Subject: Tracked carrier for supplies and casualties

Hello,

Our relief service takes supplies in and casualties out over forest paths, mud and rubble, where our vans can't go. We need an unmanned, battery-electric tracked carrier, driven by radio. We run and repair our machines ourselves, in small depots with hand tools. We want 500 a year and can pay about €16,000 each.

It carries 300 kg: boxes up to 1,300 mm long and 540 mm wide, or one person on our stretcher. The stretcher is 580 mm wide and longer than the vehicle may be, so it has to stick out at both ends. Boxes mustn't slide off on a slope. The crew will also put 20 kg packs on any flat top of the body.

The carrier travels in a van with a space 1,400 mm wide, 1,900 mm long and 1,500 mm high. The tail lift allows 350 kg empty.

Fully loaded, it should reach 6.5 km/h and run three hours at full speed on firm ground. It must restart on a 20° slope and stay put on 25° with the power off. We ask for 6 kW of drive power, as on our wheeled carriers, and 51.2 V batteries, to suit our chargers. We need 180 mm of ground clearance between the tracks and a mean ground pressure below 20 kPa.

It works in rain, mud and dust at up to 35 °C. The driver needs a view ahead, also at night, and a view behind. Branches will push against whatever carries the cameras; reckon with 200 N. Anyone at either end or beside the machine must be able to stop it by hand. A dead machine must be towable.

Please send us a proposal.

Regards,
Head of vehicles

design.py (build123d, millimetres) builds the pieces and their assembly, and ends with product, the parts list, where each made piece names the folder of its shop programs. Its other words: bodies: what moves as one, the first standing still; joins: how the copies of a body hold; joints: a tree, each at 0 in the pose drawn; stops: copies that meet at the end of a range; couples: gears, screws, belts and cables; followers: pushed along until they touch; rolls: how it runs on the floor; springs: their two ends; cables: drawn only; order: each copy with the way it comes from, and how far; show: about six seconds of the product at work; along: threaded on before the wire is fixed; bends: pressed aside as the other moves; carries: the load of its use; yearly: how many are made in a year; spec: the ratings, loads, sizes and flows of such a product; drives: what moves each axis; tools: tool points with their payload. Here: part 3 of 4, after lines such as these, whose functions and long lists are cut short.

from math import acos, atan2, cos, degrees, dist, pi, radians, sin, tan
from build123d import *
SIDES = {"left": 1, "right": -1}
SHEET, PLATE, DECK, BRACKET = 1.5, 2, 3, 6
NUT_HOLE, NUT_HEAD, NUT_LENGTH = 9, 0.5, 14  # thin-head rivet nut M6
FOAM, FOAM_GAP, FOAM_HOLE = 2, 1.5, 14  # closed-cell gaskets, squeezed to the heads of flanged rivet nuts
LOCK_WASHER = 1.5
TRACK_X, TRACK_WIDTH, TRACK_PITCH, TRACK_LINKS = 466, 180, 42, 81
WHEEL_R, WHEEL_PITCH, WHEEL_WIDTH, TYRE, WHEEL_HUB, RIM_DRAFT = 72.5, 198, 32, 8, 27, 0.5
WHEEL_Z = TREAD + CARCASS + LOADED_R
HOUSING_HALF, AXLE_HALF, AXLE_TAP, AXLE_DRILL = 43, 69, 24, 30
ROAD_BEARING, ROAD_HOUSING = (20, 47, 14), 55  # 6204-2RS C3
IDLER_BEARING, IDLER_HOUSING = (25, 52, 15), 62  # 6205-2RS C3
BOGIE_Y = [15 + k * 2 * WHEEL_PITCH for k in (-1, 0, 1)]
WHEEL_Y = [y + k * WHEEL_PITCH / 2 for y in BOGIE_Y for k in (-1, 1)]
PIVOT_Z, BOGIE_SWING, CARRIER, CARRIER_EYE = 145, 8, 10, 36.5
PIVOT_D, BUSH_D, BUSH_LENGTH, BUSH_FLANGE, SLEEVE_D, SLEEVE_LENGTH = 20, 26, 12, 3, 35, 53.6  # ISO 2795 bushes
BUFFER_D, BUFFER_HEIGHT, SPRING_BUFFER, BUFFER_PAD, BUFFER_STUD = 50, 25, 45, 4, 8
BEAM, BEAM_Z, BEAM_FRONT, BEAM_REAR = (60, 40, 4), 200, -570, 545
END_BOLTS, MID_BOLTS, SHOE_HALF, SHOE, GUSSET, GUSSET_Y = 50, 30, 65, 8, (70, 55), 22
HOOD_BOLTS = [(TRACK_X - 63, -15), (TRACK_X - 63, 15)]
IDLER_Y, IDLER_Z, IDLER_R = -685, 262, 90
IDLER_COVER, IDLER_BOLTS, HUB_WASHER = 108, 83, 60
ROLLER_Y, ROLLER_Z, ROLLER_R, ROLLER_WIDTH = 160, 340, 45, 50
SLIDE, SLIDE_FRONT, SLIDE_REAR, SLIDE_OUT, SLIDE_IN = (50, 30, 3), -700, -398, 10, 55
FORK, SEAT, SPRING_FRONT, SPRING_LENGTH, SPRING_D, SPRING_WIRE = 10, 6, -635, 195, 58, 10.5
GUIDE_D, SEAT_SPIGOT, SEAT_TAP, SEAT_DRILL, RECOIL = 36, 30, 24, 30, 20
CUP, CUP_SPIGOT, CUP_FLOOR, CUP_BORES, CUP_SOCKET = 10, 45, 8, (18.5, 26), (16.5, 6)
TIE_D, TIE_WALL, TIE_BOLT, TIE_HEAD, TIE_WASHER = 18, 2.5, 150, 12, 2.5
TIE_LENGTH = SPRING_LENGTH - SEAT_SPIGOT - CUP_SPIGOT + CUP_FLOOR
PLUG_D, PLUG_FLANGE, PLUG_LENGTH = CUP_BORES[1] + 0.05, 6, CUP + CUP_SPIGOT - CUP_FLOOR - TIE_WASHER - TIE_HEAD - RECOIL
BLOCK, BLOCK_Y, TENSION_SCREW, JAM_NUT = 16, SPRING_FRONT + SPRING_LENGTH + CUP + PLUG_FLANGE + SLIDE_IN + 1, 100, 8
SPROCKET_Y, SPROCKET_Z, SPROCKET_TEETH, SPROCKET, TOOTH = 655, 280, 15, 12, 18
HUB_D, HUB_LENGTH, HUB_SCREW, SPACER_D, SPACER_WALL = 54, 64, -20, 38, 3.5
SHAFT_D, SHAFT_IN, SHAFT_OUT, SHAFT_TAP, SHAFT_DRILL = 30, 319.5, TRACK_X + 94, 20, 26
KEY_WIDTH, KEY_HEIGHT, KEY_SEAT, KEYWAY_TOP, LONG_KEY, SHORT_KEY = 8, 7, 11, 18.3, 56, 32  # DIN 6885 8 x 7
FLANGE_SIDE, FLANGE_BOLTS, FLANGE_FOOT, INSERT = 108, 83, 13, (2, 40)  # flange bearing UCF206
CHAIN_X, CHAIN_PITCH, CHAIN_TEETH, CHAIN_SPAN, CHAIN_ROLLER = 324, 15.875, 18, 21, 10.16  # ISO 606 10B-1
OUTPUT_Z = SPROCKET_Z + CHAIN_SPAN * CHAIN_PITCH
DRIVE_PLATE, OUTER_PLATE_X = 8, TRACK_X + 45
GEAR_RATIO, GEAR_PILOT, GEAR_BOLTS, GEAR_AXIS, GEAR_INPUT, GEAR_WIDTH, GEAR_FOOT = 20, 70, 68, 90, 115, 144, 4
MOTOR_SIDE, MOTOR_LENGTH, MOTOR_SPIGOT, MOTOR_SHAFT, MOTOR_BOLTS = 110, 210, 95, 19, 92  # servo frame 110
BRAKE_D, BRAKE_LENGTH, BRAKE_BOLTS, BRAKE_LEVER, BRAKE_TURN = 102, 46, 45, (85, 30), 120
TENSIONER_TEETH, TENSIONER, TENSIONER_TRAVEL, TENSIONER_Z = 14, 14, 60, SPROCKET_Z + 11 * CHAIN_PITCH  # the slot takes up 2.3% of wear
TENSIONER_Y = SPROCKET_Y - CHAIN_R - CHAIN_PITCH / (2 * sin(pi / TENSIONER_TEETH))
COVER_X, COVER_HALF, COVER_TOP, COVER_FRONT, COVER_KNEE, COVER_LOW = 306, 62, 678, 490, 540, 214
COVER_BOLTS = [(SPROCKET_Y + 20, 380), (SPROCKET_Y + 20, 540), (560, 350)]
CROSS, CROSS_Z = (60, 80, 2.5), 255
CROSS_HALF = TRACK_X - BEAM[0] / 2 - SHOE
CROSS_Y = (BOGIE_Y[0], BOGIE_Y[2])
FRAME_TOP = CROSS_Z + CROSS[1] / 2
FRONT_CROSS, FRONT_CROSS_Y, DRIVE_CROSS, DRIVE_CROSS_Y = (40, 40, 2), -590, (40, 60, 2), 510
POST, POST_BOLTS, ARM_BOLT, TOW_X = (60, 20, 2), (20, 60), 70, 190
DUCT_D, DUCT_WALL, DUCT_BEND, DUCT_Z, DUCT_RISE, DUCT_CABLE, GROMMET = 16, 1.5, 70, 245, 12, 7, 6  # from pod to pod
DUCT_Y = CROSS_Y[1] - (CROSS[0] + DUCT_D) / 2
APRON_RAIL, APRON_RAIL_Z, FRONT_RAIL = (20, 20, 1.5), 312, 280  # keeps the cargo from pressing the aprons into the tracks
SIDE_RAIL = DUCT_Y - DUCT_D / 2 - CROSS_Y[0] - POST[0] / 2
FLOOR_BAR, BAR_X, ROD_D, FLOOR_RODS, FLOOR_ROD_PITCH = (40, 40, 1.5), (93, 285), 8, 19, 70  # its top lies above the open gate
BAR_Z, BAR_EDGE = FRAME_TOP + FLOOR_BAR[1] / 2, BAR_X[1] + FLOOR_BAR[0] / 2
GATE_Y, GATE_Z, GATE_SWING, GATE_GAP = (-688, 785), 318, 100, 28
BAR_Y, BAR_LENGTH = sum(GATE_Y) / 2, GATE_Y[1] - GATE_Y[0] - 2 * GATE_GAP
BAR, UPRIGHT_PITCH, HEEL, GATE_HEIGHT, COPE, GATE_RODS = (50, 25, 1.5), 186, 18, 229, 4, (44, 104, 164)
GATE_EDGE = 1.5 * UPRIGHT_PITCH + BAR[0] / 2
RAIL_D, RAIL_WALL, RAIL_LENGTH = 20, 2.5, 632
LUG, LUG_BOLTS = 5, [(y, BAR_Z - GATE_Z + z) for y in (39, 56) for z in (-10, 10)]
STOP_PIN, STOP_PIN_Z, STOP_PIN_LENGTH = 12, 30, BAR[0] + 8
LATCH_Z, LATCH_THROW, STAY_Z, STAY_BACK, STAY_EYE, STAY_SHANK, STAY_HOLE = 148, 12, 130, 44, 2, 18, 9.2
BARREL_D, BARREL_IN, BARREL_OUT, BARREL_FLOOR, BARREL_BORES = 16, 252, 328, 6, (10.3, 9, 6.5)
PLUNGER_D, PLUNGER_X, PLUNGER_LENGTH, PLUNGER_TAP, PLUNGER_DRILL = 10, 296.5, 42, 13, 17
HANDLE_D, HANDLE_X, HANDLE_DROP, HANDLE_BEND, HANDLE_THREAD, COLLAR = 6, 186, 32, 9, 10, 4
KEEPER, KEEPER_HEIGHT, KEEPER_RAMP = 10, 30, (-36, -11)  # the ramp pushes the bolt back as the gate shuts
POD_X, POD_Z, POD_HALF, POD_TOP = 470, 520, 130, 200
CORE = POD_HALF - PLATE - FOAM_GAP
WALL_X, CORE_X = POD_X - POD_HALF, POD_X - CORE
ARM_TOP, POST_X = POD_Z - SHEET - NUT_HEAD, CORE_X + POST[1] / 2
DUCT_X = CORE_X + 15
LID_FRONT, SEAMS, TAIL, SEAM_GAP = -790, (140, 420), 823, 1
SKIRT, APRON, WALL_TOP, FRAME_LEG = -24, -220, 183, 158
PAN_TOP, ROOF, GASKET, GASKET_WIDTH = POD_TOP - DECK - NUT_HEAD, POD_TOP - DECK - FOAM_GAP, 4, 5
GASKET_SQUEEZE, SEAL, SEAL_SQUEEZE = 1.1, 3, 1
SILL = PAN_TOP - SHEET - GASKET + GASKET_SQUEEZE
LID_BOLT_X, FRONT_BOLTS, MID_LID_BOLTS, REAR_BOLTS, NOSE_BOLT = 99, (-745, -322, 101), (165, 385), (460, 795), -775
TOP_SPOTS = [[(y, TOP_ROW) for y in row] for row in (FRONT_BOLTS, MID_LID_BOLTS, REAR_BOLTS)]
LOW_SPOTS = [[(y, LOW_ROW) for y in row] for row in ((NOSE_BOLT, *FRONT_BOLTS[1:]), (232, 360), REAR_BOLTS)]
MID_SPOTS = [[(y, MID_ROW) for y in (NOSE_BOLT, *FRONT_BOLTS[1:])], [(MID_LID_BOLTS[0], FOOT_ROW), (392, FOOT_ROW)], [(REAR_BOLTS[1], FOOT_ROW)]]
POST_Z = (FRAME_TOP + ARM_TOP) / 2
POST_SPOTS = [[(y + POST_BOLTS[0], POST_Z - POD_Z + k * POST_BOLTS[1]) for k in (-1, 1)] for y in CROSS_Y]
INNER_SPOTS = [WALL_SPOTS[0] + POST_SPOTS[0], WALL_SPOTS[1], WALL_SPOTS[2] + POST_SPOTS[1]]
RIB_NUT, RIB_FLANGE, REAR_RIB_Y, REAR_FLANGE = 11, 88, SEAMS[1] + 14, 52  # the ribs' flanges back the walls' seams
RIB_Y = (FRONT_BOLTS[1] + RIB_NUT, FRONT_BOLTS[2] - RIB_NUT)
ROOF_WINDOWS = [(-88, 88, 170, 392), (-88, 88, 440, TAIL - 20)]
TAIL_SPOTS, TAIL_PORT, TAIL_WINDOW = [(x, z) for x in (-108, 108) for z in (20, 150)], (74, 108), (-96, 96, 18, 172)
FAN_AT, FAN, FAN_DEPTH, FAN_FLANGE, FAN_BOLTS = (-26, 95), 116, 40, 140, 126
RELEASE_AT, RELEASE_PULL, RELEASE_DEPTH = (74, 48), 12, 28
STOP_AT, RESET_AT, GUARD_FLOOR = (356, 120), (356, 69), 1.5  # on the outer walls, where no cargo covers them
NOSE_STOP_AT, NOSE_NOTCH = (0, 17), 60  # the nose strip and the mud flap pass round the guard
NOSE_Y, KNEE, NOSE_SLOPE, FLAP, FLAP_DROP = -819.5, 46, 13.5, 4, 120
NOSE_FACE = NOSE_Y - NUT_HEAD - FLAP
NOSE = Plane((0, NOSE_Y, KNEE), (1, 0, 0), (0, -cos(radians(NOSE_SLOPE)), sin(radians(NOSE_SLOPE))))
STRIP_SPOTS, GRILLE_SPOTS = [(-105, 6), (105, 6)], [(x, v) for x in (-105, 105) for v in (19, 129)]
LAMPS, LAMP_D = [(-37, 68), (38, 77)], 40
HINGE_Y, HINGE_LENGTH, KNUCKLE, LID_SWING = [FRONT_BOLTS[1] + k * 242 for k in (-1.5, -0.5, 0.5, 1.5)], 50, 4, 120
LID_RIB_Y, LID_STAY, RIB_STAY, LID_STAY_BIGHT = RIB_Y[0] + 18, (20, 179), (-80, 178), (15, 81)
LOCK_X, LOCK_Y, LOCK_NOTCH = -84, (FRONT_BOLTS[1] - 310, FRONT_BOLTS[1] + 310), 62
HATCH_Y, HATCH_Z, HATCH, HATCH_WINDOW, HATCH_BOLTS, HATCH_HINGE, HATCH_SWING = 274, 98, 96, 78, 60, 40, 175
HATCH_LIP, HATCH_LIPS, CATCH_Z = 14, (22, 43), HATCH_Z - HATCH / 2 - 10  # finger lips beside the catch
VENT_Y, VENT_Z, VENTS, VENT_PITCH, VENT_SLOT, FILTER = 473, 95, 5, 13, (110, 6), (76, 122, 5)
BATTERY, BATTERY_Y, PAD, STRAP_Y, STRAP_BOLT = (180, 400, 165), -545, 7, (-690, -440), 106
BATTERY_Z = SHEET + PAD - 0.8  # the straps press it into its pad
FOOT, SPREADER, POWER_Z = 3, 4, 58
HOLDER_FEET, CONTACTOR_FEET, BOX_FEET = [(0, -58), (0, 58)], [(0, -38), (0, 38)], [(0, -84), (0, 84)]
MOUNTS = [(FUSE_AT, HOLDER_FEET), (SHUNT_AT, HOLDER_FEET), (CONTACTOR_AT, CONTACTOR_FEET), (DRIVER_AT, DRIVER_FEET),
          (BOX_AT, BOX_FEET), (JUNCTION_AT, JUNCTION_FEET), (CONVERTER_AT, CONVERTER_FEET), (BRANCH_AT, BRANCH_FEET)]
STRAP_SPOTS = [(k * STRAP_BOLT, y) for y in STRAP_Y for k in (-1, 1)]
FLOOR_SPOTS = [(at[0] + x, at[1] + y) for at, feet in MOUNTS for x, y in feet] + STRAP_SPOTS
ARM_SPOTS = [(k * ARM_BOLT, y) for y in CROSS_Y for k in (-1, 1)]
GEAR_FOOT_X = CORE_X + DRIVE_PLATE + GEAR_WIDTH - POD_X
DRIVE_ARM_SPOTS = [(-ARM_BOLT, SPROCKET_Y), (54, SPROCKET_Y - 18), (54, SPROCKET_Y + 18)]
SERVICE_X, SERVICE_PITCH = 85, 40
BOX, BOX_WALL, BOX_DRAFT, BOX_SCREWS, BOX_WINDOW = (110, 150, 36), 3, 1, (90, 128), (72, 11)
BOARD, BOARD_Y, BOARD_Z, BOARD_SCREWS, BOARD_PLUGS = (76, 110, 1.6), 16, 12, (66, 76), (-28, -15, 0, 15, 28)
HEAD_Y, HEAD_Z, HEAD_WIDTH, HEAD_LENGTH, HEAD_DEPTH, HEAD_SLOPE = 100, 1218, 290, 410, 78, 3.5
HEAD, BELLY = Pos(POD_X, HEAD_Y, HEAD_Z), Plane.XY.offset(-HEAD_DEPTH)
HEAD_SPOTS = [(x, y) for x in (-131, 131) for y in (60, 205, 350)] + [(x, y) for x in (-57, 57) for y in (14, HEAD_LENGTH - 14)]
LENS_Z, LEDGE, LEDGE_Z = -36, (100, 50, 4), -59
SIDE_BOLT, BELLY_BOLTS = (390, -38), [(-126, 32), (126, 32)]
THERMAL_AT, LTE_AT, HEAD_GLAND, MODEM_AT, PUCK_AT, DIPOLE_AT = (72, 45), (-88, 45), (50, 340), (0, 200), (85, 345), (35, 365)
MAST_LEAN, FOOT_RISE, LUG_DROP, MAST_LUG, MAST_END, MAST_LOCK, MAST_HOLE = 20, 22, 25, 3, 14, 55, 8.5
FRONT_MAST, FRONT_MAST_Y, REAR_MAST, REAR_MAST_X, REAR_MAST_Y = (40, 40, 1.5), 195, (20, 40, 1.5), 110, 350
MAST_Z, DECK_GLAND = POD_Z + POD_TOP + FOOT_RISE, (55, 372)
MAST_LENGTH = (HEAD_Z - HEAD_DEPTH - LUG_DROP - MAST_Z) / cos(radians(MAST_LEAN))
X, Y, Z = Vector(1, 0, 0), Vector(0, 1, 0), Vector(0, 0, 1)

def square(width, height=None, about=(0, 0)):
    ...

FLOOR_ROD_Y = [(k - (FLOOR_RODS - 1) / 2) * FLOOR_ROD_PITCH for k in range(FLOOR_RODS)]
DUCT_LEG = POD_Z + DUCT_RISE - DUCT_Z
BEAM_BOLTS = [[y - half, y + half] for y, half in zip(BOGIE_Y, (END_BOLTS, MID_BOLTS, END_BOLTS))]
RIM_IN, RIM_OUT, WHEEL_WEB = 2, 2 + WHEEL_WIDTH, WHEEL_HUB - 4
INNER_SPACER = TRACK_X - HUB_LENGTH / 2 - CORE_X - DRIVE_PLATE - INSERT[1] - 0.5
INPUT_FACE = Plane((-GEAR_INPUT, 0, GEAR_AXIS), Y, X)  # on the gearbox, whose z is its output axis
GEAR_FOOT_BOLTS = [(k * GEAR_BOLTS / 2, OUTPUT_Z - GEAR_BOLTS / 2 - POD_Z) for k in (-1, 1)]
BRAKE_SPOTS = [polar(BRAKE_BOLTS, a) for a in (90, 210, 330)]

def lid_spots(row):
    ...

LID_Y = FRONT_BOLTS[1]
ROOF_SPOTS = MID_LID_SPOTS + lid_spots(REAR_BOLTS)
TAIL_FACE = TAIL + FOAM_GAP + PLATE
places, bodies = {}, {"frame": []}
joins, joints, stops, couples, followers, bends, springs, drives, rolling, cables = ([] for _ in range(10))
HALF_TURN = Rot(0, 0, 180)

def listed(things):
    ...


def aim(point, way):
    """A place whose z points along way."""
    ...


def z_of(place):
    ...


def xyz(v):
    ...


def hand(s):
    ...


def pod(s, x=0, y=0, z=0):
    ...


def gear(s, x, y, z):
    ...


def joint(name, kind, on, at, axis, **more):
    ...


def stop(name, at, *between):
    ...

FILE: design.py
class Group:
    """What is built on one bench: it names and places each copy, and keeps the steps and joins."""

    def __init__(self, name, body="frame"):
        self.name, self.body, self.steps = name, body, []

    def place(self, piece, at, body=None, **joined):
        places.setdefault(piece, []).append(at)
        copy = f"{piece}-{len(places[piece])}"
        bodies.setdefault(body or self.body, []).append(copy)
        joins.extend([copy, other, kind] for kind, others in joined.items() for other in listed(others))
        return copy

    def step(self, copies, *moves):
        """moves: the straight moves that take the copies from their place to the outside."""
        way = {"path": [xyz(m) for m in moves]} if len(moves) > 1 else {"from": xyz(moves[0].normalized()), "travel": round(moves[0].length, 1)} if moves else {}
        self.steps.append({"put": listed(copies), **way})

    def fit(self, piece, at, *moves, body=None, **joined):
        copies = [self.place(piece, a, body, **joined) for a in listed(at)]
        self.step(copies, *moves)
        return copies if isinstance(at, list) else copies[0]

    def push(self, piece, at, travel, body=None, **joined):
        """Copies that go in along their own z."""
        ways = {}
        for a in listed(at):
            ways.setdefault(tuple(xyz(z_of(a))), []).append(a)
        copies = [c for way, some in ways.items() for c in self.fit(piece, some, Vector(way) * travel, body=body, **joined)]
        return copies if isinstance(at, list) else copies[0]

    def take(self, group, *moves):
        self.steps.append({"group": group.name, "steps": group.steps})
        self.step("@" + group.name, *moves)

    def wind(self, piece, at):  # a chain is closed by its connecting link; a track is levered on with its idler run back
        self.steps.append({"put": [self.place(piece, at)], "in_place": "wound"})
        return self.steps[-1]["put"][0]

    def rivet_nuts(self, host, seats):
        self.push("Rivet nut", seats, NUT_LENGTH + 2, crimp=host)

    def panel_bolts(self, seats, grip, travel=18):
        self.push("Panel bolt", [seat * Pos(0, 0, NUT_HEAD + grip) for seat in seats], travel)

    def gasket_nuts(self, host, seats):
        self.push("Flanged rivet nut", seats, NUT_LENGTH + 2, crimp=host)

    def gasket_bolts(self, seats, grip, travel=18):
        self.push("Panel bolt", [seat * Pos(0, 0, FOAM_GAP + grip) for seat in seats], travel)

    def stop_button(self, at, sheet=PLATE, body=None):
        self.push("Stop guard", at, 20, body)
        self.panel_part("Stop button", at * Pos(0, 0, GUARD_FLOOR), 22, sheet + GUARD_FLOOR, 70, body)

    def locked(self, piece, d, seats, travel, body=None):
        """Screws on ribbed lock washers."""
        self.push(f"Lock washer M{d}", seats, travel, body)
        self.push(piece, [seat * Pos(0, 0, LOCK_WASHER) for seat in listed(seats)], travel, body)

    def stay_eye(self, face, grip, way):
        """A rope's eye, pointing along way, on a bolt through the sheet whose face is given."""
        self.fit("Stay eye", Plane((face * Pos(0, 0, STAY_EYE / 2)).position, Y, -way).location, z_of(face) * 20)
        self.through_bolts(6, 16, face * Pos(0, 0, STAY_EYE), STAY_EYE + grip)

    def through_bolts(self, d, length, heads, grip):
        bolts = self.push(f"Bolt M{d}x{length}", heads, length + 2)
        self.push(f"Lock nut M{d}", [behind(head, grip) for head in listed(heads)], length - grip + 2)
        return bolts

    def panel_part(self, piece, at, thread, grip, travel=45, body=None):
        copy = self.push(piece, at, travel, body)
        self.push(f"Panel nut M{thread}", behind(at, grip), min(travel, 45) - grip, body)
        return copy

def behind(place, depth):
    return place * Pos(0, 0, -depth) * Rot(180, 0, 0)


def post_seats(s, k):
    return [aim(pod(s, -CORE, *spot), -X * s) for spot in POST_SPOTS[k]]


def arm_seats(s, spots):
    return [Pos(pod(s, x, y, ARM_TOP - POD_Z)) for x, y in spots]


def hood_seats(s, y):
    return [Pos(s * x, y + dy, FRAME_TOP) for x, dy in HOOD_BOLTS]


def lug_seats(s, end):
    return [aim((s * BAR_EDGE, GATE_Y[end] + (1 - 2 * end) * y, GATE_Z + z), X * s) for y, z in LUG_BOLTS]


def wall_seats(s, spots, faces=(-1, 1)):
    return [aim(pod(s, k * CORE, *spot), X * (s * k)) for k in faces for spot in spots]


def level_seats(s, spots, z):
    return [Pos(pod(s, *spot, z)) for spot in spots]


def nose_seats(s, spots):
    return [aim(pod(s, *NOSE.from_local_coords(spot)), NOSE.z_dir) for spot in spots]


def end_seats(s, spots, y):
    return [aim(pod(s, x, y, z), Y * (y / abs(y))) for x, z in spots]


def service_seat(s, k):
    return aim(pod(s, SERVICE_X + PLATE, HATCH_Y + k * SERVICE_PITCH / 2, HATCH_Z), X * s)


def side_seat(s, spot):
    return aim(pod(s, POD_HALF, *spot), X * s)


def weld_frame():
    """MIG welded in a jig and coated; rivet nuts and grommets go in afterwards."""
    g, rear_z = Group("ladder frame"), FRAME_TOP - DRIVE_CROSS[1] / 2
    main = g.fit("Cross member", [Pos(0, y, CROSS_Z) for y in CROSS_Y])
    front = g.fit("Front cross member", Pos(0, FRONT_CROSS_Y, FRAME_TOP - FRONT_CROSS[1] / 2), Z * 100)
    rear = g.fit("Drive cross member", Pos(0, DRIVE_CROSS_Y, rear_z), Z * 100)
    for s in (1, -1):
        g.fit("Tow eye", Pos(s * TOW_X, CROSS_Y[0], CROSS_Z) * HALF_TURN, X * s * 340, weld=main[0])
        g.fit("Rear tow eye", Pos(s * TOW_X, DRIVE_CROSS_Y, rear_z), X * s * 340, weld=rear)
    inner = g.fit("Inner floor bar", [Pos(s * BAR_X[0], BAR_Y, BAR_Z) for s in (1, -1)], Z * 60, weld=[*main, front, rear])
    outer = g.fit("Outer floor bar", [Pos(s * BAR_X[1], BAR_Y, BAR_Z) * hand(s) for s in (1, -1)], Z * 60, weld=[*main, front, rear])
    g.fit("Grid rod", [Pos(0, BAR_Y + y, BAR_Z) for y in FLOOR_ROD_Y], X * 850, weld=inner + outer)
    nuts, wall_nuts = [], []
    duct = g.fit("Cross duct", Pos(0, DUCT_Y, DUCT_Z), -Z * 340, weld=main[1])
    for s, bar in zip((1, -1), outer):
        plate = g.fit("Drive plate", Pos(s * (CORE_X + DRIVE_PLATE / 2), SPROCKET_Y, SPROCKET_Z), X * s * 200, weld=[rear, main[1]])
        g.fit("Bearing plate", Pos(s * (OUTER_PLATE_X + DRIVE_PLATE / 2), SPROCKET_Y, SPROCKET_Z), X * s * 40, weld=rear)
        g.fit("Chain pan", Pos(s * (COVER_X + PLATE + CORE_X) / 2, 0, 0), -Z * 80, weld=[plate, rear])
        arm = g.fit("Drive arm", Pos(s * POD_X, SPROCKET_Y, ARM_TOP - POST[1] / 2) * hand(s), X * s * 200, weld=plate)
        nuts += [(bar, lug_seats(s, 0) + lug_seats(s, 1)), (arm, arm_seats(s, DRIVE_ARM_SPOTS))]
        posts = []
        for k, (y, cross) in enumerate(zip(CROSS_Y, main)):
            shoe = g.fit("Beam shoe", Pos(s * (CROSS_HALF + SHOE / 2), y, PIVOT_Z), X * s * 200, weld=cross)
            g.fit("Shoe gusset", [Pos(s * CROSS_HALF, y + j * GUSSET_Y, CROSS_Z - CROSS[1] / 2) * hand(s) for j in (-1, 1)], -Z * 100, weld=[cross, shoe])
            post = g.fit("Pod upright", Pos(s * POST_X, y, POST_Z) * Rot(0, 90 - 90 * s, 0), Z * 400, weld=[cross] + [plate, duct] * k)
            posts.append(post)
            arm = g.fit("Pod arm", Pos(s * POD_X, y, ARM_TOP - POST[1] / 2), X * s * 200, weld=post)
            if k == 0:  # the front upright carries the battery: it is braced at its foot and under its arm
                face = [Pos(s * (POST_X + POST[1] / 2), y + j * GUSSET_Y, 0) for j in (-1, 1)]
                g.fit("Upright gusset", [at * Pos(0, 0, FRAME_TOP) * hand(s) for at in face], X * s * 200, weld=[post, cross])
                g.fit("Shoe gusset", [at * Pos(0, 0, ARM_TOP - POST[1]) * hand(-s) for at in face], X * s * 250, weld=[post, arm])
            nuts += [(cross, hood_seats(s, y)), (arm, arm_seats(s, ARM_SPOTS[2 * k:2 * k + 2]))]
            wall_nuts.append((post, post_seats(s, k)))
        g.fit("Side rail", Pos(s * POST_X, CROSS_Y[0] + (POST[0] + SIDE_RAIL) / 2, APRON_RAIL_Z), X * s * 200, weld=[posts[0], duct])
        g.fit("Front rail", Pos(s * POST_X, CROSS_Y[0] - (POST[0] + FRONT_RAIL) / 2, APRON_RAIL_Z), X * s * 200, weld=posts[0])
    for host, seats in nuts:
        g.rivet_nuts(host, seats)
    for host, seats in wall_nuts:
        g.gasket_nuts(host, seats)
    g.push("Duct grommet", [Pos(s * DUCT_X, DUCT_Y, DUCT_Z + DUCT_LEG) for s in (1, -1)], 20, press=duct)
    return g


def gate_place(end):
    return Pos(0, GATE_Y[end], GATE_Z) * Rot(0, 0, 180 * end)


def hang_gate(line, name, end):
    g, at, out = Group(name, name), gate_place(end), Y * (2 * end - 1)
    across = Plane(at).x_dir
    inner = g.fit("Inner upright", [at * Pos(k * UPRIGHT_PITCH / 2, 0, 0) for k in (1, -1)])
    outer = g.fit("Outer upright", [at * Pos(k * 1.5 * UPRIGHT_PITCH, 0, 0) for k in (1, -1)], out * 60)
    rails = [g.fit("Gate rail", at, X * 700, weld=inner + outer)]
    g.fit("Grid rod", [at * Pos(0, 0, z) for z in GATE_RODS], X * 700, weld=inner + outer)
    rails.append(g.fit("Gate rail", at * Pos(0, 0, GATE_HEIGHT), Z * 40, weld=inner + outer))
    for post, k in zip(inner + outer, (0.5, -0.5, 1.5, -1.5)):
        g.fit("Upright cap", at * Pos(k * UPRIGHT_PITCH, 0, -HEEL), -Z * 20, weld=post)
    barrels = [g.push("Latch barrel", at * aim((k * BARREL_IN, 0, LATCH_Z), X * k), 90, weld=post) for k, post in zip((1, -1), outer)]
    latches = []
    for k, barrel in zip((1, -1), barrels):
        latch = f"{name} {'left' if k * across.X > 0 else 'right'} bolt"
        g.push("Crush sleeve", at * aim((k * (GATE_EDGE - BAR[0]), 0, STAY_Z), X * k), 70, weld=outer[k < 0])
        pin = g.push("Stop pin", at * aim((k * (GATE_EDGE - BAR[0]), 0, STOP_PIN_Z), X * k), 70, weld=outer[k < 0])
        g.fit("Stay eye", at * Pos(k * (GATE_EDGE + STAY_EYE / 2), 0, STAY_Z), across * k * 40)
        g.through_bolts(6, 60, at * aim((k * (GATE_EDGE + STAY_EYE), 0, STAY_Z), X * k), BAR[0] + STAY_EYE)
        h = Group(latch, latch)
        handle = h.fit("Latch handle", at * Pos(k * HANDLE_X, 0, LATCH_Z) * hand(k))
        collar = h.push("Latch collar", at * aim((k * (BARREL_IN - COLLAR), 0, LATCH_Z), X * k), 70, weld=handle)  # keeps the bolt in, however it is turned
        g.take(h, across * -k * 58, out * 60)
        lug_copy = g.fit("Gate lug", at * Pos(k * (BAR_EDGE + NUT_HEAD + LUG / 2), 0, 0), across * k * 70, body="frame")
        stop(latch, 0, collar, barrel)
        latches.append((latch, k, barrel))
    for rail, z in zip(rails, (0, GATE_HEIGHT)):
        g.push("Rail plug", [at * aim((k * RAIL_LENGTH / 2, 0, z), X * k) for k in (1, -1)], 20, press=rail)
    line.take(g, out * 200)
    line.panel_bolts(lug_seats(1, end) + lug_seats(-1, end), LUG)
    joint(name, "hinge", "frame", at.position, across, range=[0, GATE_SWING], holds_by="hand", after={latch: LATCH_THROW for latch, _, _ in latches})
    stop(name, 0, pin, lug_copy)
    stop(name, GATE_SWING, pin, lug_copy)  # the rope stays, 240 between their eyes, come taut at 97 degrees and share a step on the open gate
    return latches


def load_latches(line, name, end, latches):
    """Spring and plunger go in through the wall's latch hole."""
    at = gate_place(end)
    for latch, k, barrel in latches:
        floor, back = (at * aim((k * x, 0, LATCH_Z), X * k) for x in (BARREL_IN + BARREL_FLOOR, PLUNGER_X))
        spring = line.push("Latch spring", floor, 400, body=name)
        plunger = line.push("Latch plunger", back, 350, body=latch)  # screwed on with thread-locking compound
        joint(latch, "slide", name, back.position, -z_of(back), range=[0, LATCH_THROW])
        stop(latch, LATCH_THROW, plunger, barrel)
        springs.append({"copy": spring, "from": [name, xyz(floor.position)], "to": [latch, xyz(back.position)]})
        eye, anchor = k * (GATE_EDGE + STAY_EYE), k * (WALL_X - KEEPER - STAY_EYE)
        rope = [(name, (eye, 0, STAY_Z - STAY_SHANK), -Z), ("frame", ((eye + anchor) / 2, STAY_BACK / 2, 31), Plane(at).y_dir), ("frame", (anchor, STAY_BACK, LATCH_Z - STAY_SHANK), Z)]
        cables.append({"d": 3, "finish": "stainless steel", "through": [[body, xyz((at * Pos(p)).position), xyz(way)] for body, p, way in rope]})


def wheel_set(g, kind, name, centre, outside=0):
    """Two bearings, a live axle and a pair of wheels in their housing. The wheel on the side `outside` gets a cover and a cap."""
    bearing, tyres = ROAD_BEARING if kind == "Road" else IDLER_BEARING, []
    spindle = g.place(f"{kind} axle", aim(centre, X), name)
    for k in (1, -1):
        seat = aim(centre + X * k * (HOUSING_HALF - bearing[2]), X * k)
        g.step([g.place(f"{kind} bearing outer", seat), g.place(f"{kind} bearing inner", seat, name, press=spindle)], X * k * 60)
        if k == 1:
            g.step(spindle, -X * 160)
    for k in (1, -1):
        at = aim(centre + X * k * HOUSING_HALF, X * k)
        w = Group(f"{name} {'ab'[k < 0]}", name)
        rim = w.fit(f"{kind} wheel", at)
        tyres.append(w.fit(f"{kind} tyre", at, X * -k * 40, glue=rim))
        face = at * Pos(0, 0, WHEEL_HUB)
        if k == outside:
            w.push("Idler cover", face, 20)
            w.through_bolts(8, 16, [face * Pos(*spot, PLATE) for spot in square(IDLER_BOLTS)], PLATE + WHEEL_HUB - WHEEL_WEB)
        g.take(w, X * k * 60)
        washer = g.push(f"{kind} hub washer", face, 20, name)
        g.locked("Bolt M10x25", 10, face * Pos(0, 0, DECK), 35, name)
        if k == outside:
            g.push("Hub cap", face, 30, name, press=washer)
    joint(name, "hinge", g.body, centre, X)
    return tyres


def build_beam(line, side, s):
    """The track beam with its buffers, tensioner and return roller. Gives the wheels that the track turns."""
    slide, screw, lock, pad, roller = (f"{side} {part}" for part in ("tensioner", "tension screw", "jam nut", "spring cup", "roller"))
    g = Group(f"{side} beam")
    beam = g.fit("Track beam", Pos(gear(s, 0, 0, BEAM_Z)))
    block = g.fit("Screw block", Pos(gear(s, 0, BLOCK_Y, IDLER_Z)), Z * 40, weld=beam)
    g.fit("Roller post", [Pos(gear(s, k * (BEAM[0] + BRACKET) / 2, ROLLER_Y, ROLLER_Z)) for k in (1, -1)], Z * 100, weld=beam)
    seats = [Pos(gear(s, 0, y, BEAM_Z - BEAM[1] / 2 - BUFFER_PAD)) for y in WHEEL_Y]
    g.fit("Buffer pad", seats, -Z * 20, weld=beam)
    kinds = ["Spring buffer", "End buffer", "Middle buffer"]  # screwed in with thread-locking compound
    buffers = [g.fit(kind, seat, -Z * 20) for kind, seat in zip(kinds + kinds[::-1], seats)]
    at = aim(gear(s, 0, ROLLER_Y, ROLLER_Z), X * s)
    turned = [(roller, g.place("Return roller", at, roller))]
    g.step([turned[0][1], g.place("Roller sleeve", at)], Z * 90)
    g.through_bolts(12, 90, at * Pos(0, 0, BEAM[0] / 2 + BRACKET), BEAM[0] + 2 * BRACKET)
    joint(roller, "hinge", "frame", at.position, X)

    def axis(y, way):
        return aim(gear(s, 0, y, IDLER_Z), way)

    back, tie = SPRING_FRONT + SPRING_LENGTH, SPRING_FRONT + SEAT_SPIGOT
    screw_head = back + CUP + PLUG_FLANGE - CUP_SOCKET[1] + TENSION_SCREW
    b = Group(screw, screw)
    jack = b.fit("Tension screw", axis(screw_head, Y))
    jam = b.fit("Jam nut M16", axis(BLOCK_Y + BLOCK, Y), -Y * 100, body=lock)
    g.take(b, Y * 100, Z * 150)
    f = Group(slide, slide)
    tube = f.fit("Tension slide", Pos(gear(s, 0, IDLER_Y, BEAM_Z)))
    centre = gear(s, 0, IDLER_Y, IDLER_Z)
    fork = f.fit("Idler fork", Pos(centre), Z * 40, weld=tube)
    f.push("Spring seat", axis(SPRING_FRONT - SEAT, Y), 20, weld=fork)
    f.push("Idler housing", aim(centre, X), 90, weld=fork)
    spring = f.push("Tension spring", axis(SPRING_FRONT, Y), 60)
    cup = f.fit("Spring cup", axis(back + CUP, -Y), Y * 80, body=pad)  # a press holds the spring down until the tie bolt is tight
    f.push("Tie sleeve", axis(tie, Y), 200)
    washer = f.push("Washer M12", axis(tie + TIE_LENGTH, Y), 60)
    bolt = f.push("Tie bolt", axis(tie + TIE_LENGTH + TIE_WASHER, Y), 220)  # with thread-locking compound
    plug = f.fit("Cup plug", axis(back + CUP + PLUG_FLANGE, -Y), Y * 30, body=pad, press=cup)
    turned.append((f"{side} idler", wheel_set(f, "Idler", f"{side} idler", centre, s)[0]))
    g.take(f, -Y * 260)
    line.take(g, X * s * 25, -Z * 300)
    turns = 360 / 2  # degrees of the M16 thread for each mm
    undone = (screw_head - BLOCK_Y - BLOCK - JAM_NUT) * turns
    joint(screw, "screw", "frame", centre, Y, pitch=2, range=[-SLIDE_OUT * turns, SLIDE_IN * turns], after={lock: undone}, holds_by=[jam, block])
    joint(lock, "screw", screw, centre, Y, pitch=2, range=[0, undone])
    joint(slide, "slide", "frame", gear(s, 0, BEAM_FRONT, BEAM_Z), Y, range=[-SLIDE_OUT, SLIDE_IN])
    followers.append({"joint": slide, "between": [plug, jack], "toward": 1})
    joint(pad, "slide", slide, gear(s, 0, back, IDLER_Z), -Y, range=[0, RECOIL])
    stop(lock, 0, jam, block)
    stop(lock, undone, jam, jack)
    stop(pad, 0, cup, washer)
    stop(pad, RECOIL, plug, bolt)
    springs.append({"copy": spring, "from": [slide, xyz(gear(s, 0, SPRING_FRONT, IDLER_Z))], "to": [pad, xyz(gear(s, 0, back, IDLER_Z))]})

    cheek, face = (BEAM[0] + BRACKET) / 2, BEAM[0] / 2 + BRACKET
    grips = [BEAM[0] + BRACKET + t for t in (SHOE, BRACKET, SHOE)]
    for k, y in enumerate(BOGIE_Y):
        line.fit("Middle hanger" if k == 1 else "End hanger", [Pos(gear(s, x, y, PIVOT_Z)) for x in (cheek, -cheek)[:1 + (k == 1)]], -Z * 120)
        bolts = line.through_bolts(12, 90, [aim(gear(s, face, b, BEAM_Z), X * s) for b in BEAM_BOLTS[k]], grips[k])
        if k == 0:
            stop(slide, -SLIDE_OUT, tube, bolts[0])
            stop(slide, SLIDE_IN, tube, bolts[0])
    for k, y in enumerate(BOGIE_Y):
        name, pivot = f"{side} bogie {k + 1}", gear(s, 0, y, PIVOT_Z)
        b = Group(name, name)
        carrier = b.fit("Bogie carrier", Pos(pivot))
        sleeve = b.push("Pivot sleeve", aim(pivot, X), 60, weld=carrier)
        centres = [gear(s, 0, w, WHEEL_Z) for w in WHEEL_Y[2 * k:2 * k + 2]]
        b.push("Road housing", [aim(c, X) for c in centres], 90, weld=carrier)
        b.push("Pivot bush", [aim(pivot + X * j * SLEEVE_LENGTH / 2, X * j) for j in (1, -1)], 40, press=sleeve)
        b.push("Pivot pin", aim(pivot, X), 90, body="frame")
        for j in (0, 1):
            station = f"{side} wheel {2 * k + j + 1}"
            tyres = wheel_set(b, "Road", station, centres[j])
            turned.append((station, tyres[0]))
        line.take(b, -Z * 120)
        head = aim(gear(s, face, y, PIVOT_Z), X * s)
        line.push("Pivot washer", head, 60)
        line.through_bolts(12, 100, head * Pos(0, 0, DECK), grips[k] + DECK)
        joint(name, "hinge", "frame", pivot, X, range=[-BOGIE_SWING, BOGIE_SWING])
        for angle, buffer in zip((-BOGIE_SWING, BOGIE_SWING), buffers[2 * k:]):
            if buffer in (buffers[0], buffers[-1]):  # these press with 550 N, which balances the lift of the taut track
                bends.append([buffer, carrier])
            else:
                stop(name, angle, carrier, buffer)
    for y in CROSS_Y:
        line.fit("Hood", Pos(gear(s, 0, y, FRAME_TOP + NUT_HEAD + SHEET)) * hand(s), Z * 20, X * s * 250)
        line.panel_bolts(hood_seats(s, y), SHEET)
    return turned


def keyed_end(line, end, body):
    """Keys, washer and bolt that hold a chain wheel on a shaft's end."""
    line.fit("Short key", [end * Rot(0, 0, a) * Pos(KEY_SEAT, 0, SHORT_KEY / 2) for a in (0, 180)], z_of(end) * -40, body=body)
    line.fit("Shaft washer", behind(end, 0), z_of(end) * -4, Y * 90, body=body)
    line.locked("Bolt M8x20", 8, behind(end, DECK), 30, body)


def flange_bearing(line, at, body, *moves):
    line.step([line.place("Flange bearing", at), line.place("Bearing insert", at, body)], *moves)
    seats = [at * Pos(*spot, FLANGE_FOOT) for spot in square(FLANGE_BOLTS)]
    line.push("Washer M10", seats, 45)
    line.locked("Bolt M10x25", 10, [seat * Pos(0, 0, PLATE) for seat in seats], 45)


def build_sprocket(line, side, s):
    body = f"{side} track"

    def axis(x):
        return aim((s * x, SPROCKET_Y, SPROCKET_Z), X * s)

    seats = [axis(CORE_X + DRIVE_PLATE), axis(OUTER_PLATE_X + DRIVE_PLATE)]
    flange_bearing(line, seats[0], body, X * s * 32, Y * 220)
    chain_wheel = line.fit("Chain wheel", axis(CHAIN_X), X * -s * 12, Z * 480, body=body)
    line.fit("Inner spacer", axis(TRACK_X - HUB_LENGTH / 2 - INNER_SPACER), Y * 200, body=body)
    g = Group(f"{side} sprocket", body)
    hub = g.fit("Sprocket hub", axis(TRACK_X))
    sprocket = g.push("Track sprocket", axis(TRACK_X), 60, weld=hub)
    line.take(g, Y * 300)
    g = Group(f"{side} shaft", body)
    g.fit("Drive shaft", axis(SHAFT_IN))
    g.fit("Long key", axis(TRACK_X) * Pos(KEY_SEAT, 0, 0), Y * 20)
    line.take(g, X * s * 300)
    line.push("Outer spacer", axis(TRACK_X + HUB_LENGTH / 2), 100, body)
    flange_bearing(line, seats[1], body, X * s * 80)
    keyed_end(line, axis(SHAFT_IN), body)
    line.push("Set screw M6x6", [seat * aim((SHAFT_D / 2 + 6, 0, 35.5), X) for seat in seats], 60, body)
    line.push("Set screw M6x8", axis(TRACK_X) * aim((KEY_SEAT + KEY_HEIGHT + 8, 0, HUB_SCREW), X), 100, body)
    line.push("Bearing cap", seats[1] * Pos(0, 0, 24), 40, press=f"Flange bearing-{len(places['Flange bearing'])}")  # its bead snaps into a groove
    joint(body, "hinge", "frame", axis(TRACK_X).position, X)
    return sprocket, chain_wheel


def build_drive(line, side, s, driven):
    output, rotor, idler = f"{side} gearbox output", f"{side} rotor", f"{side} chain idler"

    def axis(x):
        return aim((s * x, SPROCKET_Y, OUTPUT_Z), X * s)

    face = axis(CORE_X + DRIVE_PLATE)
    motor = aim((face * INPUT_FACE.location).position, Y)
    tail = motor * Pos(0, 0, -MOTOR_LENGTH)
    brake = tail * Rot(0, 0, s * BRAKE_TURN)  # its lever points outward and down
    g = Group(f"{side} gear motor")
    gears = [g.place("Gearbox case", face), g.place("Gearbox input", motor, rotor), g.place("Gearbox output", face, output)]
    g.step(gears)
    machine = [g.place("Motor stator", motor), g.place("Motor rotor", motor, rotor)]
    g.step(machine, -Y * 60)
    g.locked("Screw M8x25", 8, [behind(motor * Pos(*spot, 0), 12) for spot in square(MOTOR_BOLTS)], 240)
    g.step([g.place("Brake body", brake), g.place("Brake disc", tail, rotor)], -Y * 40)
    g.locked("Screw M5x55", 5, [behind(tail * Pos(*spot, 0), BRAKE_LENGTH) for spot in BRAKE_SPOTS], 70)
    line.take(g, X * s * 34, Z * 220)
    line.locked("Bolt M8x20", 8, [behind(face * Pos(*spot, 0), DRIVE_PLATE) for spot in square(GEAR_BOLTS)], 40)
    line.fit("Gearbox foot", Pos(pod(s, GEAR_FOOT_X, SPROCKET_Y)) * hand(s), Z * 220)
    line.locked("Bolt M8x20", 8, [aim(pod(s, GEAR_FOOT_X + GEAR_FOOT, SPROCKET_Y + y, z), X * s) for y, z in GEAR_FOOT_BOLTS], 40)
    line.panel_bolts(arm_seats(s, DRIVE_ARM_SPOTS[1:]), SHEET + GEAR_FOOT, 220)
    driver = line.fit("Chain wheel", axis(CHAIN_X), X * -s * 60, body=output)
    keyed_end(line, axis(SHAFT_IN), output)
    stud, reach = aim((s * CHAIN_X, TENSIONER_Y, TENSIONER_Z), X * -s), CORE_X + DRIVE_PLATE - CHAIN_X
    line.push("Chain idler spacer", stud * Pos(0, 0, CHAIN_X - CORE_X), 60)
    jockey = line.place("Chain idler", stud, idler)
    line.step([jockey, line.place("Chain idler race", stud)], X * -s * 60)
    line.push("Washer M12", behind(stud, reach), 30)
    line.through_bolts(12, 55, stud * Pos(0, 0, TENSIONER / 2), TENSIONER / 2 + reach + TIE_WASHER)
    chain = line.wind("Chain", Pos(s * CHAIN_X, SPROCKET_Y, SPROCKET_Z))
    joint(idler, "hinge", "frame", stud.position, X)
    couples.append({"follows": idler, "drive": f"{side} track", "between": [jockey, driven], "belt": chain, "crossed": True})
    joint(output, "hinge", "frame", face.position, X)
    joint(rotor, "hinge", "frame", motor.position, Y)
    couples.append({"follows": output, "drive": f"{side} track", "between": [driver, driven], "belt": chain})
    couples.append({"follows": rotor, "drive": output, "ratio": GEAR_RATIO * s, "between": gears[1:], "unit": True})
    drives.append({"joint": f"{side} track", "by": machine, "rated": 128, "peak": 200, "speed": 1200, "brake": True})


def lid_pin(s):
    return pod(s, POD_HALF + KNUCKLE, 0, WALL_TOP + SEAM_GAP / 2)


def stay_pull(s):
    """The line of the lid's rope with the lid open. Both eyes are clamped along it, so that the taut rope doesn't kink."""
    eye = lid_pin(s) + (pod(s, LID_STAY[0], 0, LID_STAY[1]) - lid_pin(s)).rotate(Axis.Y, s * LID_SWING)
    return (eye - pod(s, RIB_STAY[0], 0, RIB_STAY[1])).normalized()


def build_core(line, side, s):
    """Floor, nose, ribs and brackets of a pod, stitch welded; the corner gaps are seam-sealed."""
    g, Side = Group(f"{side} pod core"), side.title()
    floor = g.fit(f"{Side} pod floor", Pos(pod(s)))
    g.fit("Battery tray", Pos(pod(s, 0, BATTERY_Y)), Z * 60, weld=floor)
    g.fit("Service bracket", Pos(pod(s, SERVICE_X, HATCH_Y)) * hand(s), Z * 60, weld=floor)
    nose = g.fit(f"{Side} nose", Pos(pod(s, 0, NOSE_Y)), -Y * 80, weld=floor)
    ribs = g.fit("Front rib", [Pos(pod(s, 0, y)) * hand(k) for y, k in zip(RIB_Y, (1, -1))], Z * 220, weld=floor)
    rear = g.fit("Rear rib", Pos(pod(s, 0, REAR_RIB_Y)), Z * 220, weld=floor)
    tail = g.fit("Tail rib", Pos(pod(s, 0, TAIL)), Z * 220, weld=floor)
    g.rivet_nuts(floor, level_seats(s, FLOOR_SPOTS, 0))
    g.rivet_nuts(nose, nose_seats(s, GRILLE_SPOTS) + end_seats(s, STRIP_SPOTS, NOSE_Y))
    g.gasket_nuts(floor, wall_seats(s, sum(LOW_SPOTS, [])))
    for host, spot in zip((nose, ribs[0], ribs[1], ribs[1], rear, tail), sum(MID_SPOTS, [])):
        g.gasket_nuts(host, wall_seats(s, [spot]))
    g.gasket_nuts(tail, end_seats(s, TAIL_SPOTS, TAIL))
    g.stay_eye(aim(pod(s, RIB_STAY[0], RIB_Y[0], RIB_STAY[1]), Y), SHEET, stay_pull(s))
    for seat in nose_seats(s, LAMPS):
        g.panel_part("Lamp", seat, LAMP_D, SHEET, 40)
    g.stop_button(end_seats(s, [NOSE_STOP_AT], NOSE_Y)[0], SHEET)
    switch = service_seat(s, -1)
    g.fit("Isolator", switch * Pos(0, 0, -PLATE), X * -s * 45, Z * 150)
    g.push("Panel nut M22", switch, 50)
    line.take(g, Z * 220)
    line.panel_bolts(arm_seats(s, ARM_SPOTS + DRIVE_ARM_SPOTS[:1]), SHEET)


def build_control_box(at):
    g = Group("control box")
    box = g.fit("Control box", at)
    g.push("Control board", at * Pos(0, BOARD_Y, BOARD_Z), 50)
    g.push("Tapping screw", [at * Pos(*spot, BOARD_Z + BOARD[2]) for spot in square(*BOARD_SCREWS, (0, BOARD_Y))], 40)
    g.push("Plug seal", at * Pos(0, BOX[1] / 2, 0) * Rot(BOX_DRAFT - 90, 0, 0) * Pos(0, -BOARD_Z - BOX_WINDOW[1] / 2, FOAM / 2), 20, glue=box)
    g.push("Control gasket", at * Pos(0, 0, BOX[2] - FOAM / 2), 20, glue=box)
    g.push("Control lid", at * Pos(0, 0, BOX[2]), 20)
    g.push("Tapping screw", [at * Pos(*spot, BOX[2] + PLATE) for spot in square(*BOX_SCREWS)], 20)
    return g


def fit_electrics(line, s):
    line.panel_part("Charge socket", service_seat(s, 1), 22, PLATE)
    line.push("Battery pad", Pos(pod(s, 0, BATTERY_Y, SHEET)), 220, glue=f"Battery tray-{len(places['Battery tray'])}")
    line.push("Battery", Pos(pod(s, 0, BATTERY_Y, BATTERY_Z)), 220)
    line.push("Battery strap", [Pos(pod(s, 0, y, NUT_HEAD)) for y in STRAP_Y], 220)
    line.panel_bolts(level_seats(s, STRAP_SPOTS, 0), SHEET, 220)
    units = ("Fuse", "Shunt", "Contactor", "Motor controller", "Control box" if s > 0 else "Computer", "Junction block", "Converter", "Branch fuses")
    for piece, (spot, feet) in zip(units, MOUNTS):
        at, grip = Pos(pod(s, *spot, NUT_HEAD)), FOOT
        if piece == "Motor controller":
            line.push("Heat spreader", Pos(pod(s, *spot)), 220)
            at, grip = Pos(pod(s, *spot, SPREADER)), FOOT + SPREADER - NUT_HEAD
        if piece == "Control box":
            line.take(build_control_box(at), Z * 220)
        else:
            line.push(piece, at, 220)
        line.panel_bolts(level_seats(s, [(spot[0] + x, spot[1] + y) for x, y in feet], 0), grip, 220)


def lay_wall(g, s, k, piece, body=None):
    """A wall on the pod's inner (k = -1) or outer side."""
    return g.fit(piece, Pos(pod(s, k * (POD_HALF - PLATE / 2))), *[-Z * 40] * bool(g.steps), body=body)


def line_wall(g, s, k, sheet, seal, body=None):
    """A welded and coated wall gets its gasket, and its filter if it has vents."""
    inside, inward = POD_HALF - PLATE, X * (-s * k * 20)
    g.fit(seal, Pos(pod(s, k * (inside - FOAM / 2))), inward, body=body, glue=sheet)
    if "rear" in sheet:
        g.fit("Vent filter", Pos(pod(s, k * (inside - FILTER[2] / 2), VENT_Y, VENT_Z)), inward, glue=sheet)


def fit_inner_walls(line, side, s):
    off = X * (-s * FOAM_GAP)
    g = Group(f"{side} inner middle wall")
    line_wall(g, s, -1, lay_wall(g, s, -1, "Inner middle wall"), "Middle wall gasket")
    line.take(g, off, Z * 450)
    for end, (piece, seal) in enumerate((("Inner front wall", "Front wall gasket"), ("Inner rear wall", "Inner rear gasket"))):
        g, z, inward = Group(f"{side} {piece.lower()}"), GATE_Z + LATCH_Z, 1 - 2 * end
        anchor = GATE_Y[end] + inward * STAY_BACK
        sheet = lay_wall(g, s, -1, piece)
        g.fit("Latch keeper", Plane((s * WALL_X, GATE_Y[end], z), X * -s, Z * (-s * inward)).location, X * -s * 20, weld=sheet)
        line_wall(g, s, -1, sheet, seal)
        line.take(g, off, Z * 450)
        line.fit("Stay eye", Pos(s * (WALL_X - KEEPER - STAY_EYE / 2), anchor, z), X * -s * 20)
        line.through_bolts(6, 25, aim((s * (WALL_X - KEEPER - STAY_EYE), anchor, z), X * -s), STAY_EYE + KEEPER + PLATE)


def off_gaskets(s):
    """The first move of a top frame, which takes its rivet nuts' heads out of a wall's gasket."""
    return X * (s * (FOAM_GAP - 0.1)) + Z * 3

def fit_lid(line, side, s):
    """Outer wall, top frame and hinged lid are set up on the bench and go on as one."""
    name, at = f"{side} lid", Pos(pod(s))
    pin = lid_pin(s)
    g = Group(name, name)
    pan = g.fit(f"{side.title()} lid pan", at)
    g.fit("Lid rib", Pos(pod(s, 0, LID_RIB_Y)) * hand(s), -Z * 40, weld=pan)
    outer = lay_wall(g, s, 1, "Outer front wall", "frame")
    for y in HINGE_Y:
        knuckle = Pos(pin + Y * y) * hand(s)
        leaves = [g.place("Lid hinge fixed", knuckle, "frame", weld=outer), g.place("Lid hinge moving", knuckle, weld=pan)]
        g.step(leaves, X * s * 30)
    line_wall(g, s, 1, outer, "Front wall gasket", "frame")
    seats = level_seats(s, lid_spots(FRONT_BOLTS), PAN_TOP)
    g.rivet_nuts(pan, seats)
    pull, back = stay_pull(s), -stay_pull(s).rotate(Axis.Y, -s * LID_SWING)
    g.stay_eye(aim(pod(s, LID_STAY[0], LID_RIB_Y - DECK / 2, LID_STAY[1]), -Y), DECK, back)
    start = pod(s, RIB_STAY[0], RIB_Y[0] + STAY_EYE, RIB_STAY[1]) + pull * STAY_SHANK
    end = pod(s, LID_STAY[0], LID_RIB_Y - DECK / 2 - STAY_EYE, LID_STAY[1]) + back * STAY_SHANK
    bight = pod(s, LID_STAY_BIGHT[0], (start.Y + end.Y) / 2, LID_STAY_BIGHT[1])
    rope = [("frame", start, pull), ("frame", bight, X * s), (name, end, -back)]  # sheathed wire rope
    cables.append({"d": 3, "finish": "grey plastic", "through": [[body, xyz(p), xyz(way)] for body, p, way in rope]})
    g.fit("Deck plate", Pos(pod(s, z=POD_TOP - DECK / 2)) * Rot(0, 90 - 90 * s, 0), Z * 30)
    g.panel_bolts(seats, DECK)
    f = Group(f"{side} lid frame")
    sill = f.fit("Lid frame", at)
    f.gasket_nuts(sill, wall_seats(s, TOP_SPOTS[0]))
    seal = f.push("Lid gasket", Pos(pod(s, 0, LID_Y, SILL)), 20, glue=sill)
    f.push("Seam strip", Pos(pod(s, 0, SEAMS[0], SILL)), 20, glue=sill)
    g.take(f, -off_gaskets(s), -Z * 260)
    locks = [f"{name} latch {k + 1}" for k in (0, 1)]
    for lock, y in zip(locks, LOCK_Y):
        seat = Pos(pod(s, LOCK_X, y, PAN_TOP)) * hand(s)
        pair = [g.place("Lid latch body", seat), g.place("Lid latch cam", seat, lock)]
        g.step(pair, -Z * 260)
        g.push("Lid latch ring", seat, 20)
        joint(lock, "hinge", name, seat.position, Z, range=[0, 90], holds_by=pair)
    line.take(g, off_gaskets(s), Z * 260)
    joint(name, "hinge", "frame", pin, Y * s, range=[0, LID_SWING], holds_by="hand", after=dict.fromkeys(locks, 90))
    stop(name, 0, pan, seal)
    stop(name, LID_SWING, *leaves)  # the rope stay comes taut just before these heels meet, and takes the load


def fit_hatch(line, side, s):
    name, catch = f"{side} hatch", f"{side} hatch catch"
    g = Group(name, name)
    outer = lay_wall(g, s, 1, "Outer middle wall", "frame")
    line_wall(g, s, 1, outer, "Middle wall gasket", "frame")
    g.stop_button(side_seat(s, STOP_AT), body="frame")
    g.panel_part("Reset button", side_seat(s, RESET_AT), 22, PLATE, body="frame")
    back = POD_HALF + SEAL - SEAL_SQUEEZE
    d = Group(f"{name} door", name)
    door = d.fit("Hatch", Pos(pod(s, back + SHEET / 2, HATCH_Y, HATCH_Z)) * hand(s))
    seal = d.fit("Hatch seal", Pos(pod(s, back - SEAL / 2, HATCH_Y, HATCH_Z)), X * -s * 20, glue=door)
    g.take(d, X * s * 20)
    knuckle = Pos(pod(s, POD_HALF + KNUCKLE, HATCH_Y, HATCH_Z + HATCH / 2 + 5)) * hand(s) * Rot(180, 0, 0)
    leaves = [g.place("Hatch hinge fixed", knuckle, "frame", glue=outer), g.place("Hatch hinge moving", knuckle, glue=door)]
    g.step(leaves, X * s * 30)
    g.fit("Hatch backing", Pos(pod(s, back - DECK / 2, HATCH_Y, HATCH_Z)), X * -s * 20)
    g.through_bolts(5, 12, [aim(pod(s, back + SHEET, *spot), X * s) for spot in square(HATCH_BOLTS, about=(HATCH_Y, HATCH_Z))], SHEET + DECK)
    pivot = Plane(pod(s, POD_HALF, HATCH_Y, CATCH_Z), Z, X * s).location
    pair = [g.place("Hatch catch stud", pivot, "frame"), g.place("Hatch catch lever", pivot, catch)]
    g.step(pair, X * s * 30)
    g.push("Thin nut M8", behind(pivot, PLATE), 12, "frame")
    line.take(g, X * s * 40)
    joint(catch, "hinge", "frame", pivot.position, X * s, range=[0, 90], holds_by=pair)
    joint(name, "hinge", "frame", knuckle.position, Y * -s, range=[0, HATCH_SWING], holds_by=leaves, after={catch: 90})
    stop(name, 0, seal, outer)


def fit_tail(line, side, s):
    g, release = Group(f"{side} tail"), f"{side} brake release"
    port, knob, fan = end_seats(s, [TAIL_PORT, RELEASE_AT, FAN_AT], TAIL_FACE)
    plate = g.fit("Tail plate", Pos(pod(s, 0, TAIL_FACE - PLATE / 2)) * hand(s))
    g.fit("Tail gasket", Pos(pod(s, 0, TAIL_FACE - PLATE - FOAM / 2)), -Y * 20, glue=plate)
    if s > 0:
        g.panel_part("Camera", port, 22, PLATE)
    else:
        g.stop_button(port)
    pair = [g.place("Release body", knob), g.place("Release knob", knob, release)]
    g.step(pair, Y * 45)
    g.push("Panel nut M20", behind(knob, PLATE), 35)
    g.push("Fan", fan, 60)
    g.through_bolts(5, 12, [fan * Pos(*spot, DECK) for spot in square(FAN_BOLTS)], DECK + PLATE)
    line.take(g, Y * 60)
    line.gasket_bolts(end_seats(s, TAIL_SPOTS, TAIL), PLATE)
    joint(release, "slide", "frame", knob.position, Y, range=[0, RELEASE_PULL], holds_by=pair)  # pulled and twisted, it holds the brake off for towing
    stop(release, 0, *pair)
    stop(release, RELEASE_PULL, *pair)


def close_pod(line, side, s):
    fit_inner_walls(line, side, s)
    fit_lid(line, side, s)
    g, roof_seats = Group(f"{side} rear frame"), level_seats(s, ROOF_SPOTS, ROOF)
    top = g.fit("Rear frame", Pos(pod(s)))
    g.gasket_nuts(top, wall_seats(s, TOP_SPOTS[1] + TOP_SPOTS[2]) + roof_seats)
    line.take(g, off_gaskets(s), Z * 80)
    for beside_barrier, travel in ((False, 60), (True, 18)):
        line.gasket_bolts(wall_seats(s, [spot for spot in sum(INNER_SPOTS, []) if (spot[0] == REAR_BOLTS[1]) == beside_barrier], [-1]), PLATE, travel)
    fit_hatch(line, side, s)
    g = Group(f"{side} outer rear wall")
    line_wall(g, s, 1, lay_wall(g, s, 1, "Outer rear wall"), "Outer rear gasket")
    line.take(g, X * s * 40)
    line.gasket_bolts(wall_seats(s, sum(TOP_SPOTS + MID_SPOTS, []), [1]), PLATE)
    line.fit("Skirt strip", Pos(pod(s, POD_HALF + PLATE / 2)), X * s * 40)
    line.gasket_bolts(wall_seats(s, sum(LOW_SPOTS, []), [1]), 2 * PLATE)
    fit_tail(line, side, s)

    seats = end_seats(s, STRIP_SPOTS, NOSE_Y) + nose_seats(s, GRILLE_SPOTS)
    line.push("Nose spacer", [seat * Pos(0, 0, NUT_HEAD) for seat in seats], 40)
    line.fit("Mud flap", Pos(pod(s, 0, NOSE_Y - NUT_HEAD)), -Y * 40)
    line.fit("Nose strip", Pos(pod(s, 0, NOSE_FACE)), -Y * 40)
    for piece, rise, joined in (("Nose filter", FLAP / 2, {"glue": f"{side.title()} nose-1"}), ("Grille", NUT_HEAD + FLAP + PLATE / 2, {})):
        line.fit(piece, Plane(pod(s, *(NOSE.origin + NOSE.z_dir * rise)), X * s, NOSE.z_dir * s).location, NOSE.z_dir * 60, **joined)
    line.panel_bolts(seats, FLAP + PLATE)

    heads = [aim((s * COVER_X, *spot), X * -s) for spot in COVER_BOLTS]
    line.fit("Cover spacer", [behind(head, SHEET) for head in heads], X * -s * 60)
    line.fit(f"{side.title()} chain cover", Pos(s * COVER_X, SPROCKET_Y, SPROCKET_Z), Z * 520)
    line.locked("Bolt M6x50", 6, heads, 60)

    deck = Pos(pod(s, z=POD_TOP - DECK / 2))
    line.push("Roof gasket", Pos(pod(s, z=ROOF + FOAM / 2)), 30, glue=top)
    line.push("Rear lid", deck, 30)
    if s < 0:
        line.push("Middle lid", deck, 30)
    else:
        line.take(weld_mast_base(deck), Z * 40)
    line.gasket_bolts(roof_seats, DECK)


MAST_POSTS = [("Front post", 0, FRONT_MAST_Y, FRONT_MAST[0])] + [("Rear post", k * REAR_MAST_X, REAR_MAST_Y, REAR_MAST[0]) for k in (-1, 1)]
MAST_WAY = Vector(0, sin(radians(MAST_LEAN)), cos(radians(MAST_LEAN)))


def mast_point(x, y, along=0):
    return Vector(POD_X + x, y, MAST_Z) + MAST_WAY * along


def weld_mast_base(deck):
    g = Group("mast base")
    base = g.fit("Mast base", deck)
    g.fit("Mast stiffener", Pos(pod(1, 0, sum(ROOF_WINDOWS[0][2:]) / 2, POD_TOP - DECK)), -Z * 40, weld=base)
    for _, x, y, width in MAST_POSTS:
        for k in (-1, 1):
            g.fit("Foot lug" if x else "Foot cheek", Pos(mast_point(x + k * (width + MAST_LUG) / 2, y)), Z * 100, weld=base)
    g.panel_part("Cable gland", Pos(pod(1, *DECK_GLAND, POD_TOP)), 20, DECK)
    return g


def raise_mast(line):
    belly, roof = HEAD * BELLY.location, HEAD * Rot(HEAD_SLOPE, 0, 0)
    g = Group("mast head")  # TIG welded
    tray = g.fit("Mast head", HEAD)
    rim = g.push("Head rim", roof, 20, weld=tray)
    g.fit("Lens ledge", HEAD * Pos(0, 0, LEDGE_Z), -Y * 20, weld=tray)
    for _, x, y, width in MAST_POSTS:
        for k in (-1, 1):
            g.fit("Head lug", Pos(mast_point(x + k * (width + MAST_LUG) / 2, y, MAST_LENGTH)) * Rot(180, 0, 0), -Z * 80, weld=tray)
    rim_seats = [roof * Pos(*spot, 0) for spot in HEAD_SPOTS]
    modem = belly * Pos(*MODEM_AT, PLATE)
    modem_seats = [modem * Pos(*foot, 0) for foot in BOX_FEET]
    g.gasket_nuts(rim, rim_seats)
    g.rivet_nuts(tray, modem_seats)
    studs = [behind(belly * Pos(*spot, 0), 0) for spot in BELLY_BOLTS] + [HEAD * aim((-HEAD_WIDTH / 2, *SIDE_BOLT), -X)]
    g.push("Bolt M6x16", studs, 18)  # earth studs for the antennas' screens
    for stud in studs:
        inward = ((belly * Pos(0, HEAD_LENGTH / 2, 0)).position - stud.position) / 2
        g.fit("Lock nut M6", behind(stud, PLATE), z_of(stud) * -16, Vector(inward.X, inward.Y), Z * 120)
    g.panel_part("Camera", HEAD * aim((0, 0, LENS_Z), -Y), 22, PLATE)
    g.panel_part("Cable gland", behind(belly * Pos(*HEAD_GLAND, 0), 0), 20, PLATE)
    for piece, spot in (("Thermal camera", THERMAL_AT), ("LTE antenna", LTE_AT)):
        g.fit(piece, belly * Pos(*spot, 0), BELLY.z_dir * -40)
        g.push("Panel nut M20", belly * Pos(*spot, PLATE), 120)
    g.push("Modem", modem * Pos(0, 0, NUT_HEAD), 120)
    g.panel_bolts(modem_seats, FOOT)
    g.push("Head gasket", roof * Pos(0, 0, FOAM / 2), 20, glue=rim)
    top = Group("head lid")
    top.fit("Head lid", roof * Pos(0, 0, FOAM_GAP))
    for piece, spot in (("Puck antenna", PUCK_AT), ("Dipole antenna", DIPOLE_AT)):
        top.panel_part(piece, roof * Pos(*spot, FOAM_GAP + PLATE), 20, PLATE)
    g.take(top, Z * 40)
    g.gasket_bolts(rim_seats, PLATE)

    def pin(x, y, width, heights):
        k, grip = -1 if x < 0 else 1, width + 2 * MAST_LUG
        line.through_bolts(8, width + 20, [aim(mast_point(x + k * grip / 2, y, h), X * k) for h in heights], grip)

    for piece, x, y, width in MAST_POSTS:
        p, feet = Group(f"{piece.lower()} at {x}"), [0] if x else [0, MAST_LOCK]
        post = p.fit(piece, aim(mast_point(x, y), MAST_WAY))
        p.push(f"{piece} sleeve", [aim(mast_point(x - width / 2, y, h), X) for h in feet + [MAST_LENGTH]], 50, weld=post)
        line.take(p, MAST_WAY * 120)
        pin(x, y, width, feet)
    line.take(g, Z * 100)
    for _, x, y, width in MAST_POSTS:
        pin(x, y, width, [MAST_LENGTH])


def build_vehicle():
    line, gates, tracks = Group("vehicle"), ("gate", "rear barrier"), []
    line.take(weld_frame())
    latches = [hang_gate(line, name, end) for end, name in enumerate(gates)]
    for side, s in SIDES.items():
        turned = build_beam(line, side, s)
        sprocket, chain_wheel = build_sprocket(line, side, s)
        build_core(line, side, s)
        build_drive(line, side, s, chain_wheel)
        fit_electrics(line, s)
        close_pod(line, side, s)
        tracks.append((side, s, sprocket, turned))
    for end, name in enumerate(gates):
        load_latches(line, name, end, latches[end])
    raise_mast(line)
    for side, s, sprocket, turned in tracks:
        track = line.wind("Track", Pos(s * TRACK_X, 0, 0))
        couples.extend({"follows": name, "drive": f"{side} track", "between": [copy, sprocket], "belt": track} for name, copy in turned)
        rolling.append([f"{side} track", sprocket])
    return line.steps


order = build_vehicle()



def lead(d, colour, *corners):
    """A cable along straight runs, bent at four diameters where there is room."""
    corners = [Vector(c) for c in corners]
    runs = [b - a for a, b in zip(corners, corners[1:])]
    through = [(corners[0], runs[0])]
    for k, (corner, a, b) in enumerate(zip(corners[1:], runs, runs[1:])):
        reach = DUCT_BEND if corner.Z == DUCT_Z else min(4 * d * max(tan(radians(a.get_angle(b) / 2)), 0.5), a.length * (0.48 if k else 0.9), b.length * (0.9 if k == len(runs) - 2 else 0.48))
        through += [(corner - a.normalized() * reach, a), (corner + b.normalized() * reach, b)]
    through.append((corners[-1], runs[-1]))
    cables.append({"d": d, "finish": f"{colour} rubber", "through": [["frame", xyz(p), xyz(way.normalized())] for p, way in through]})
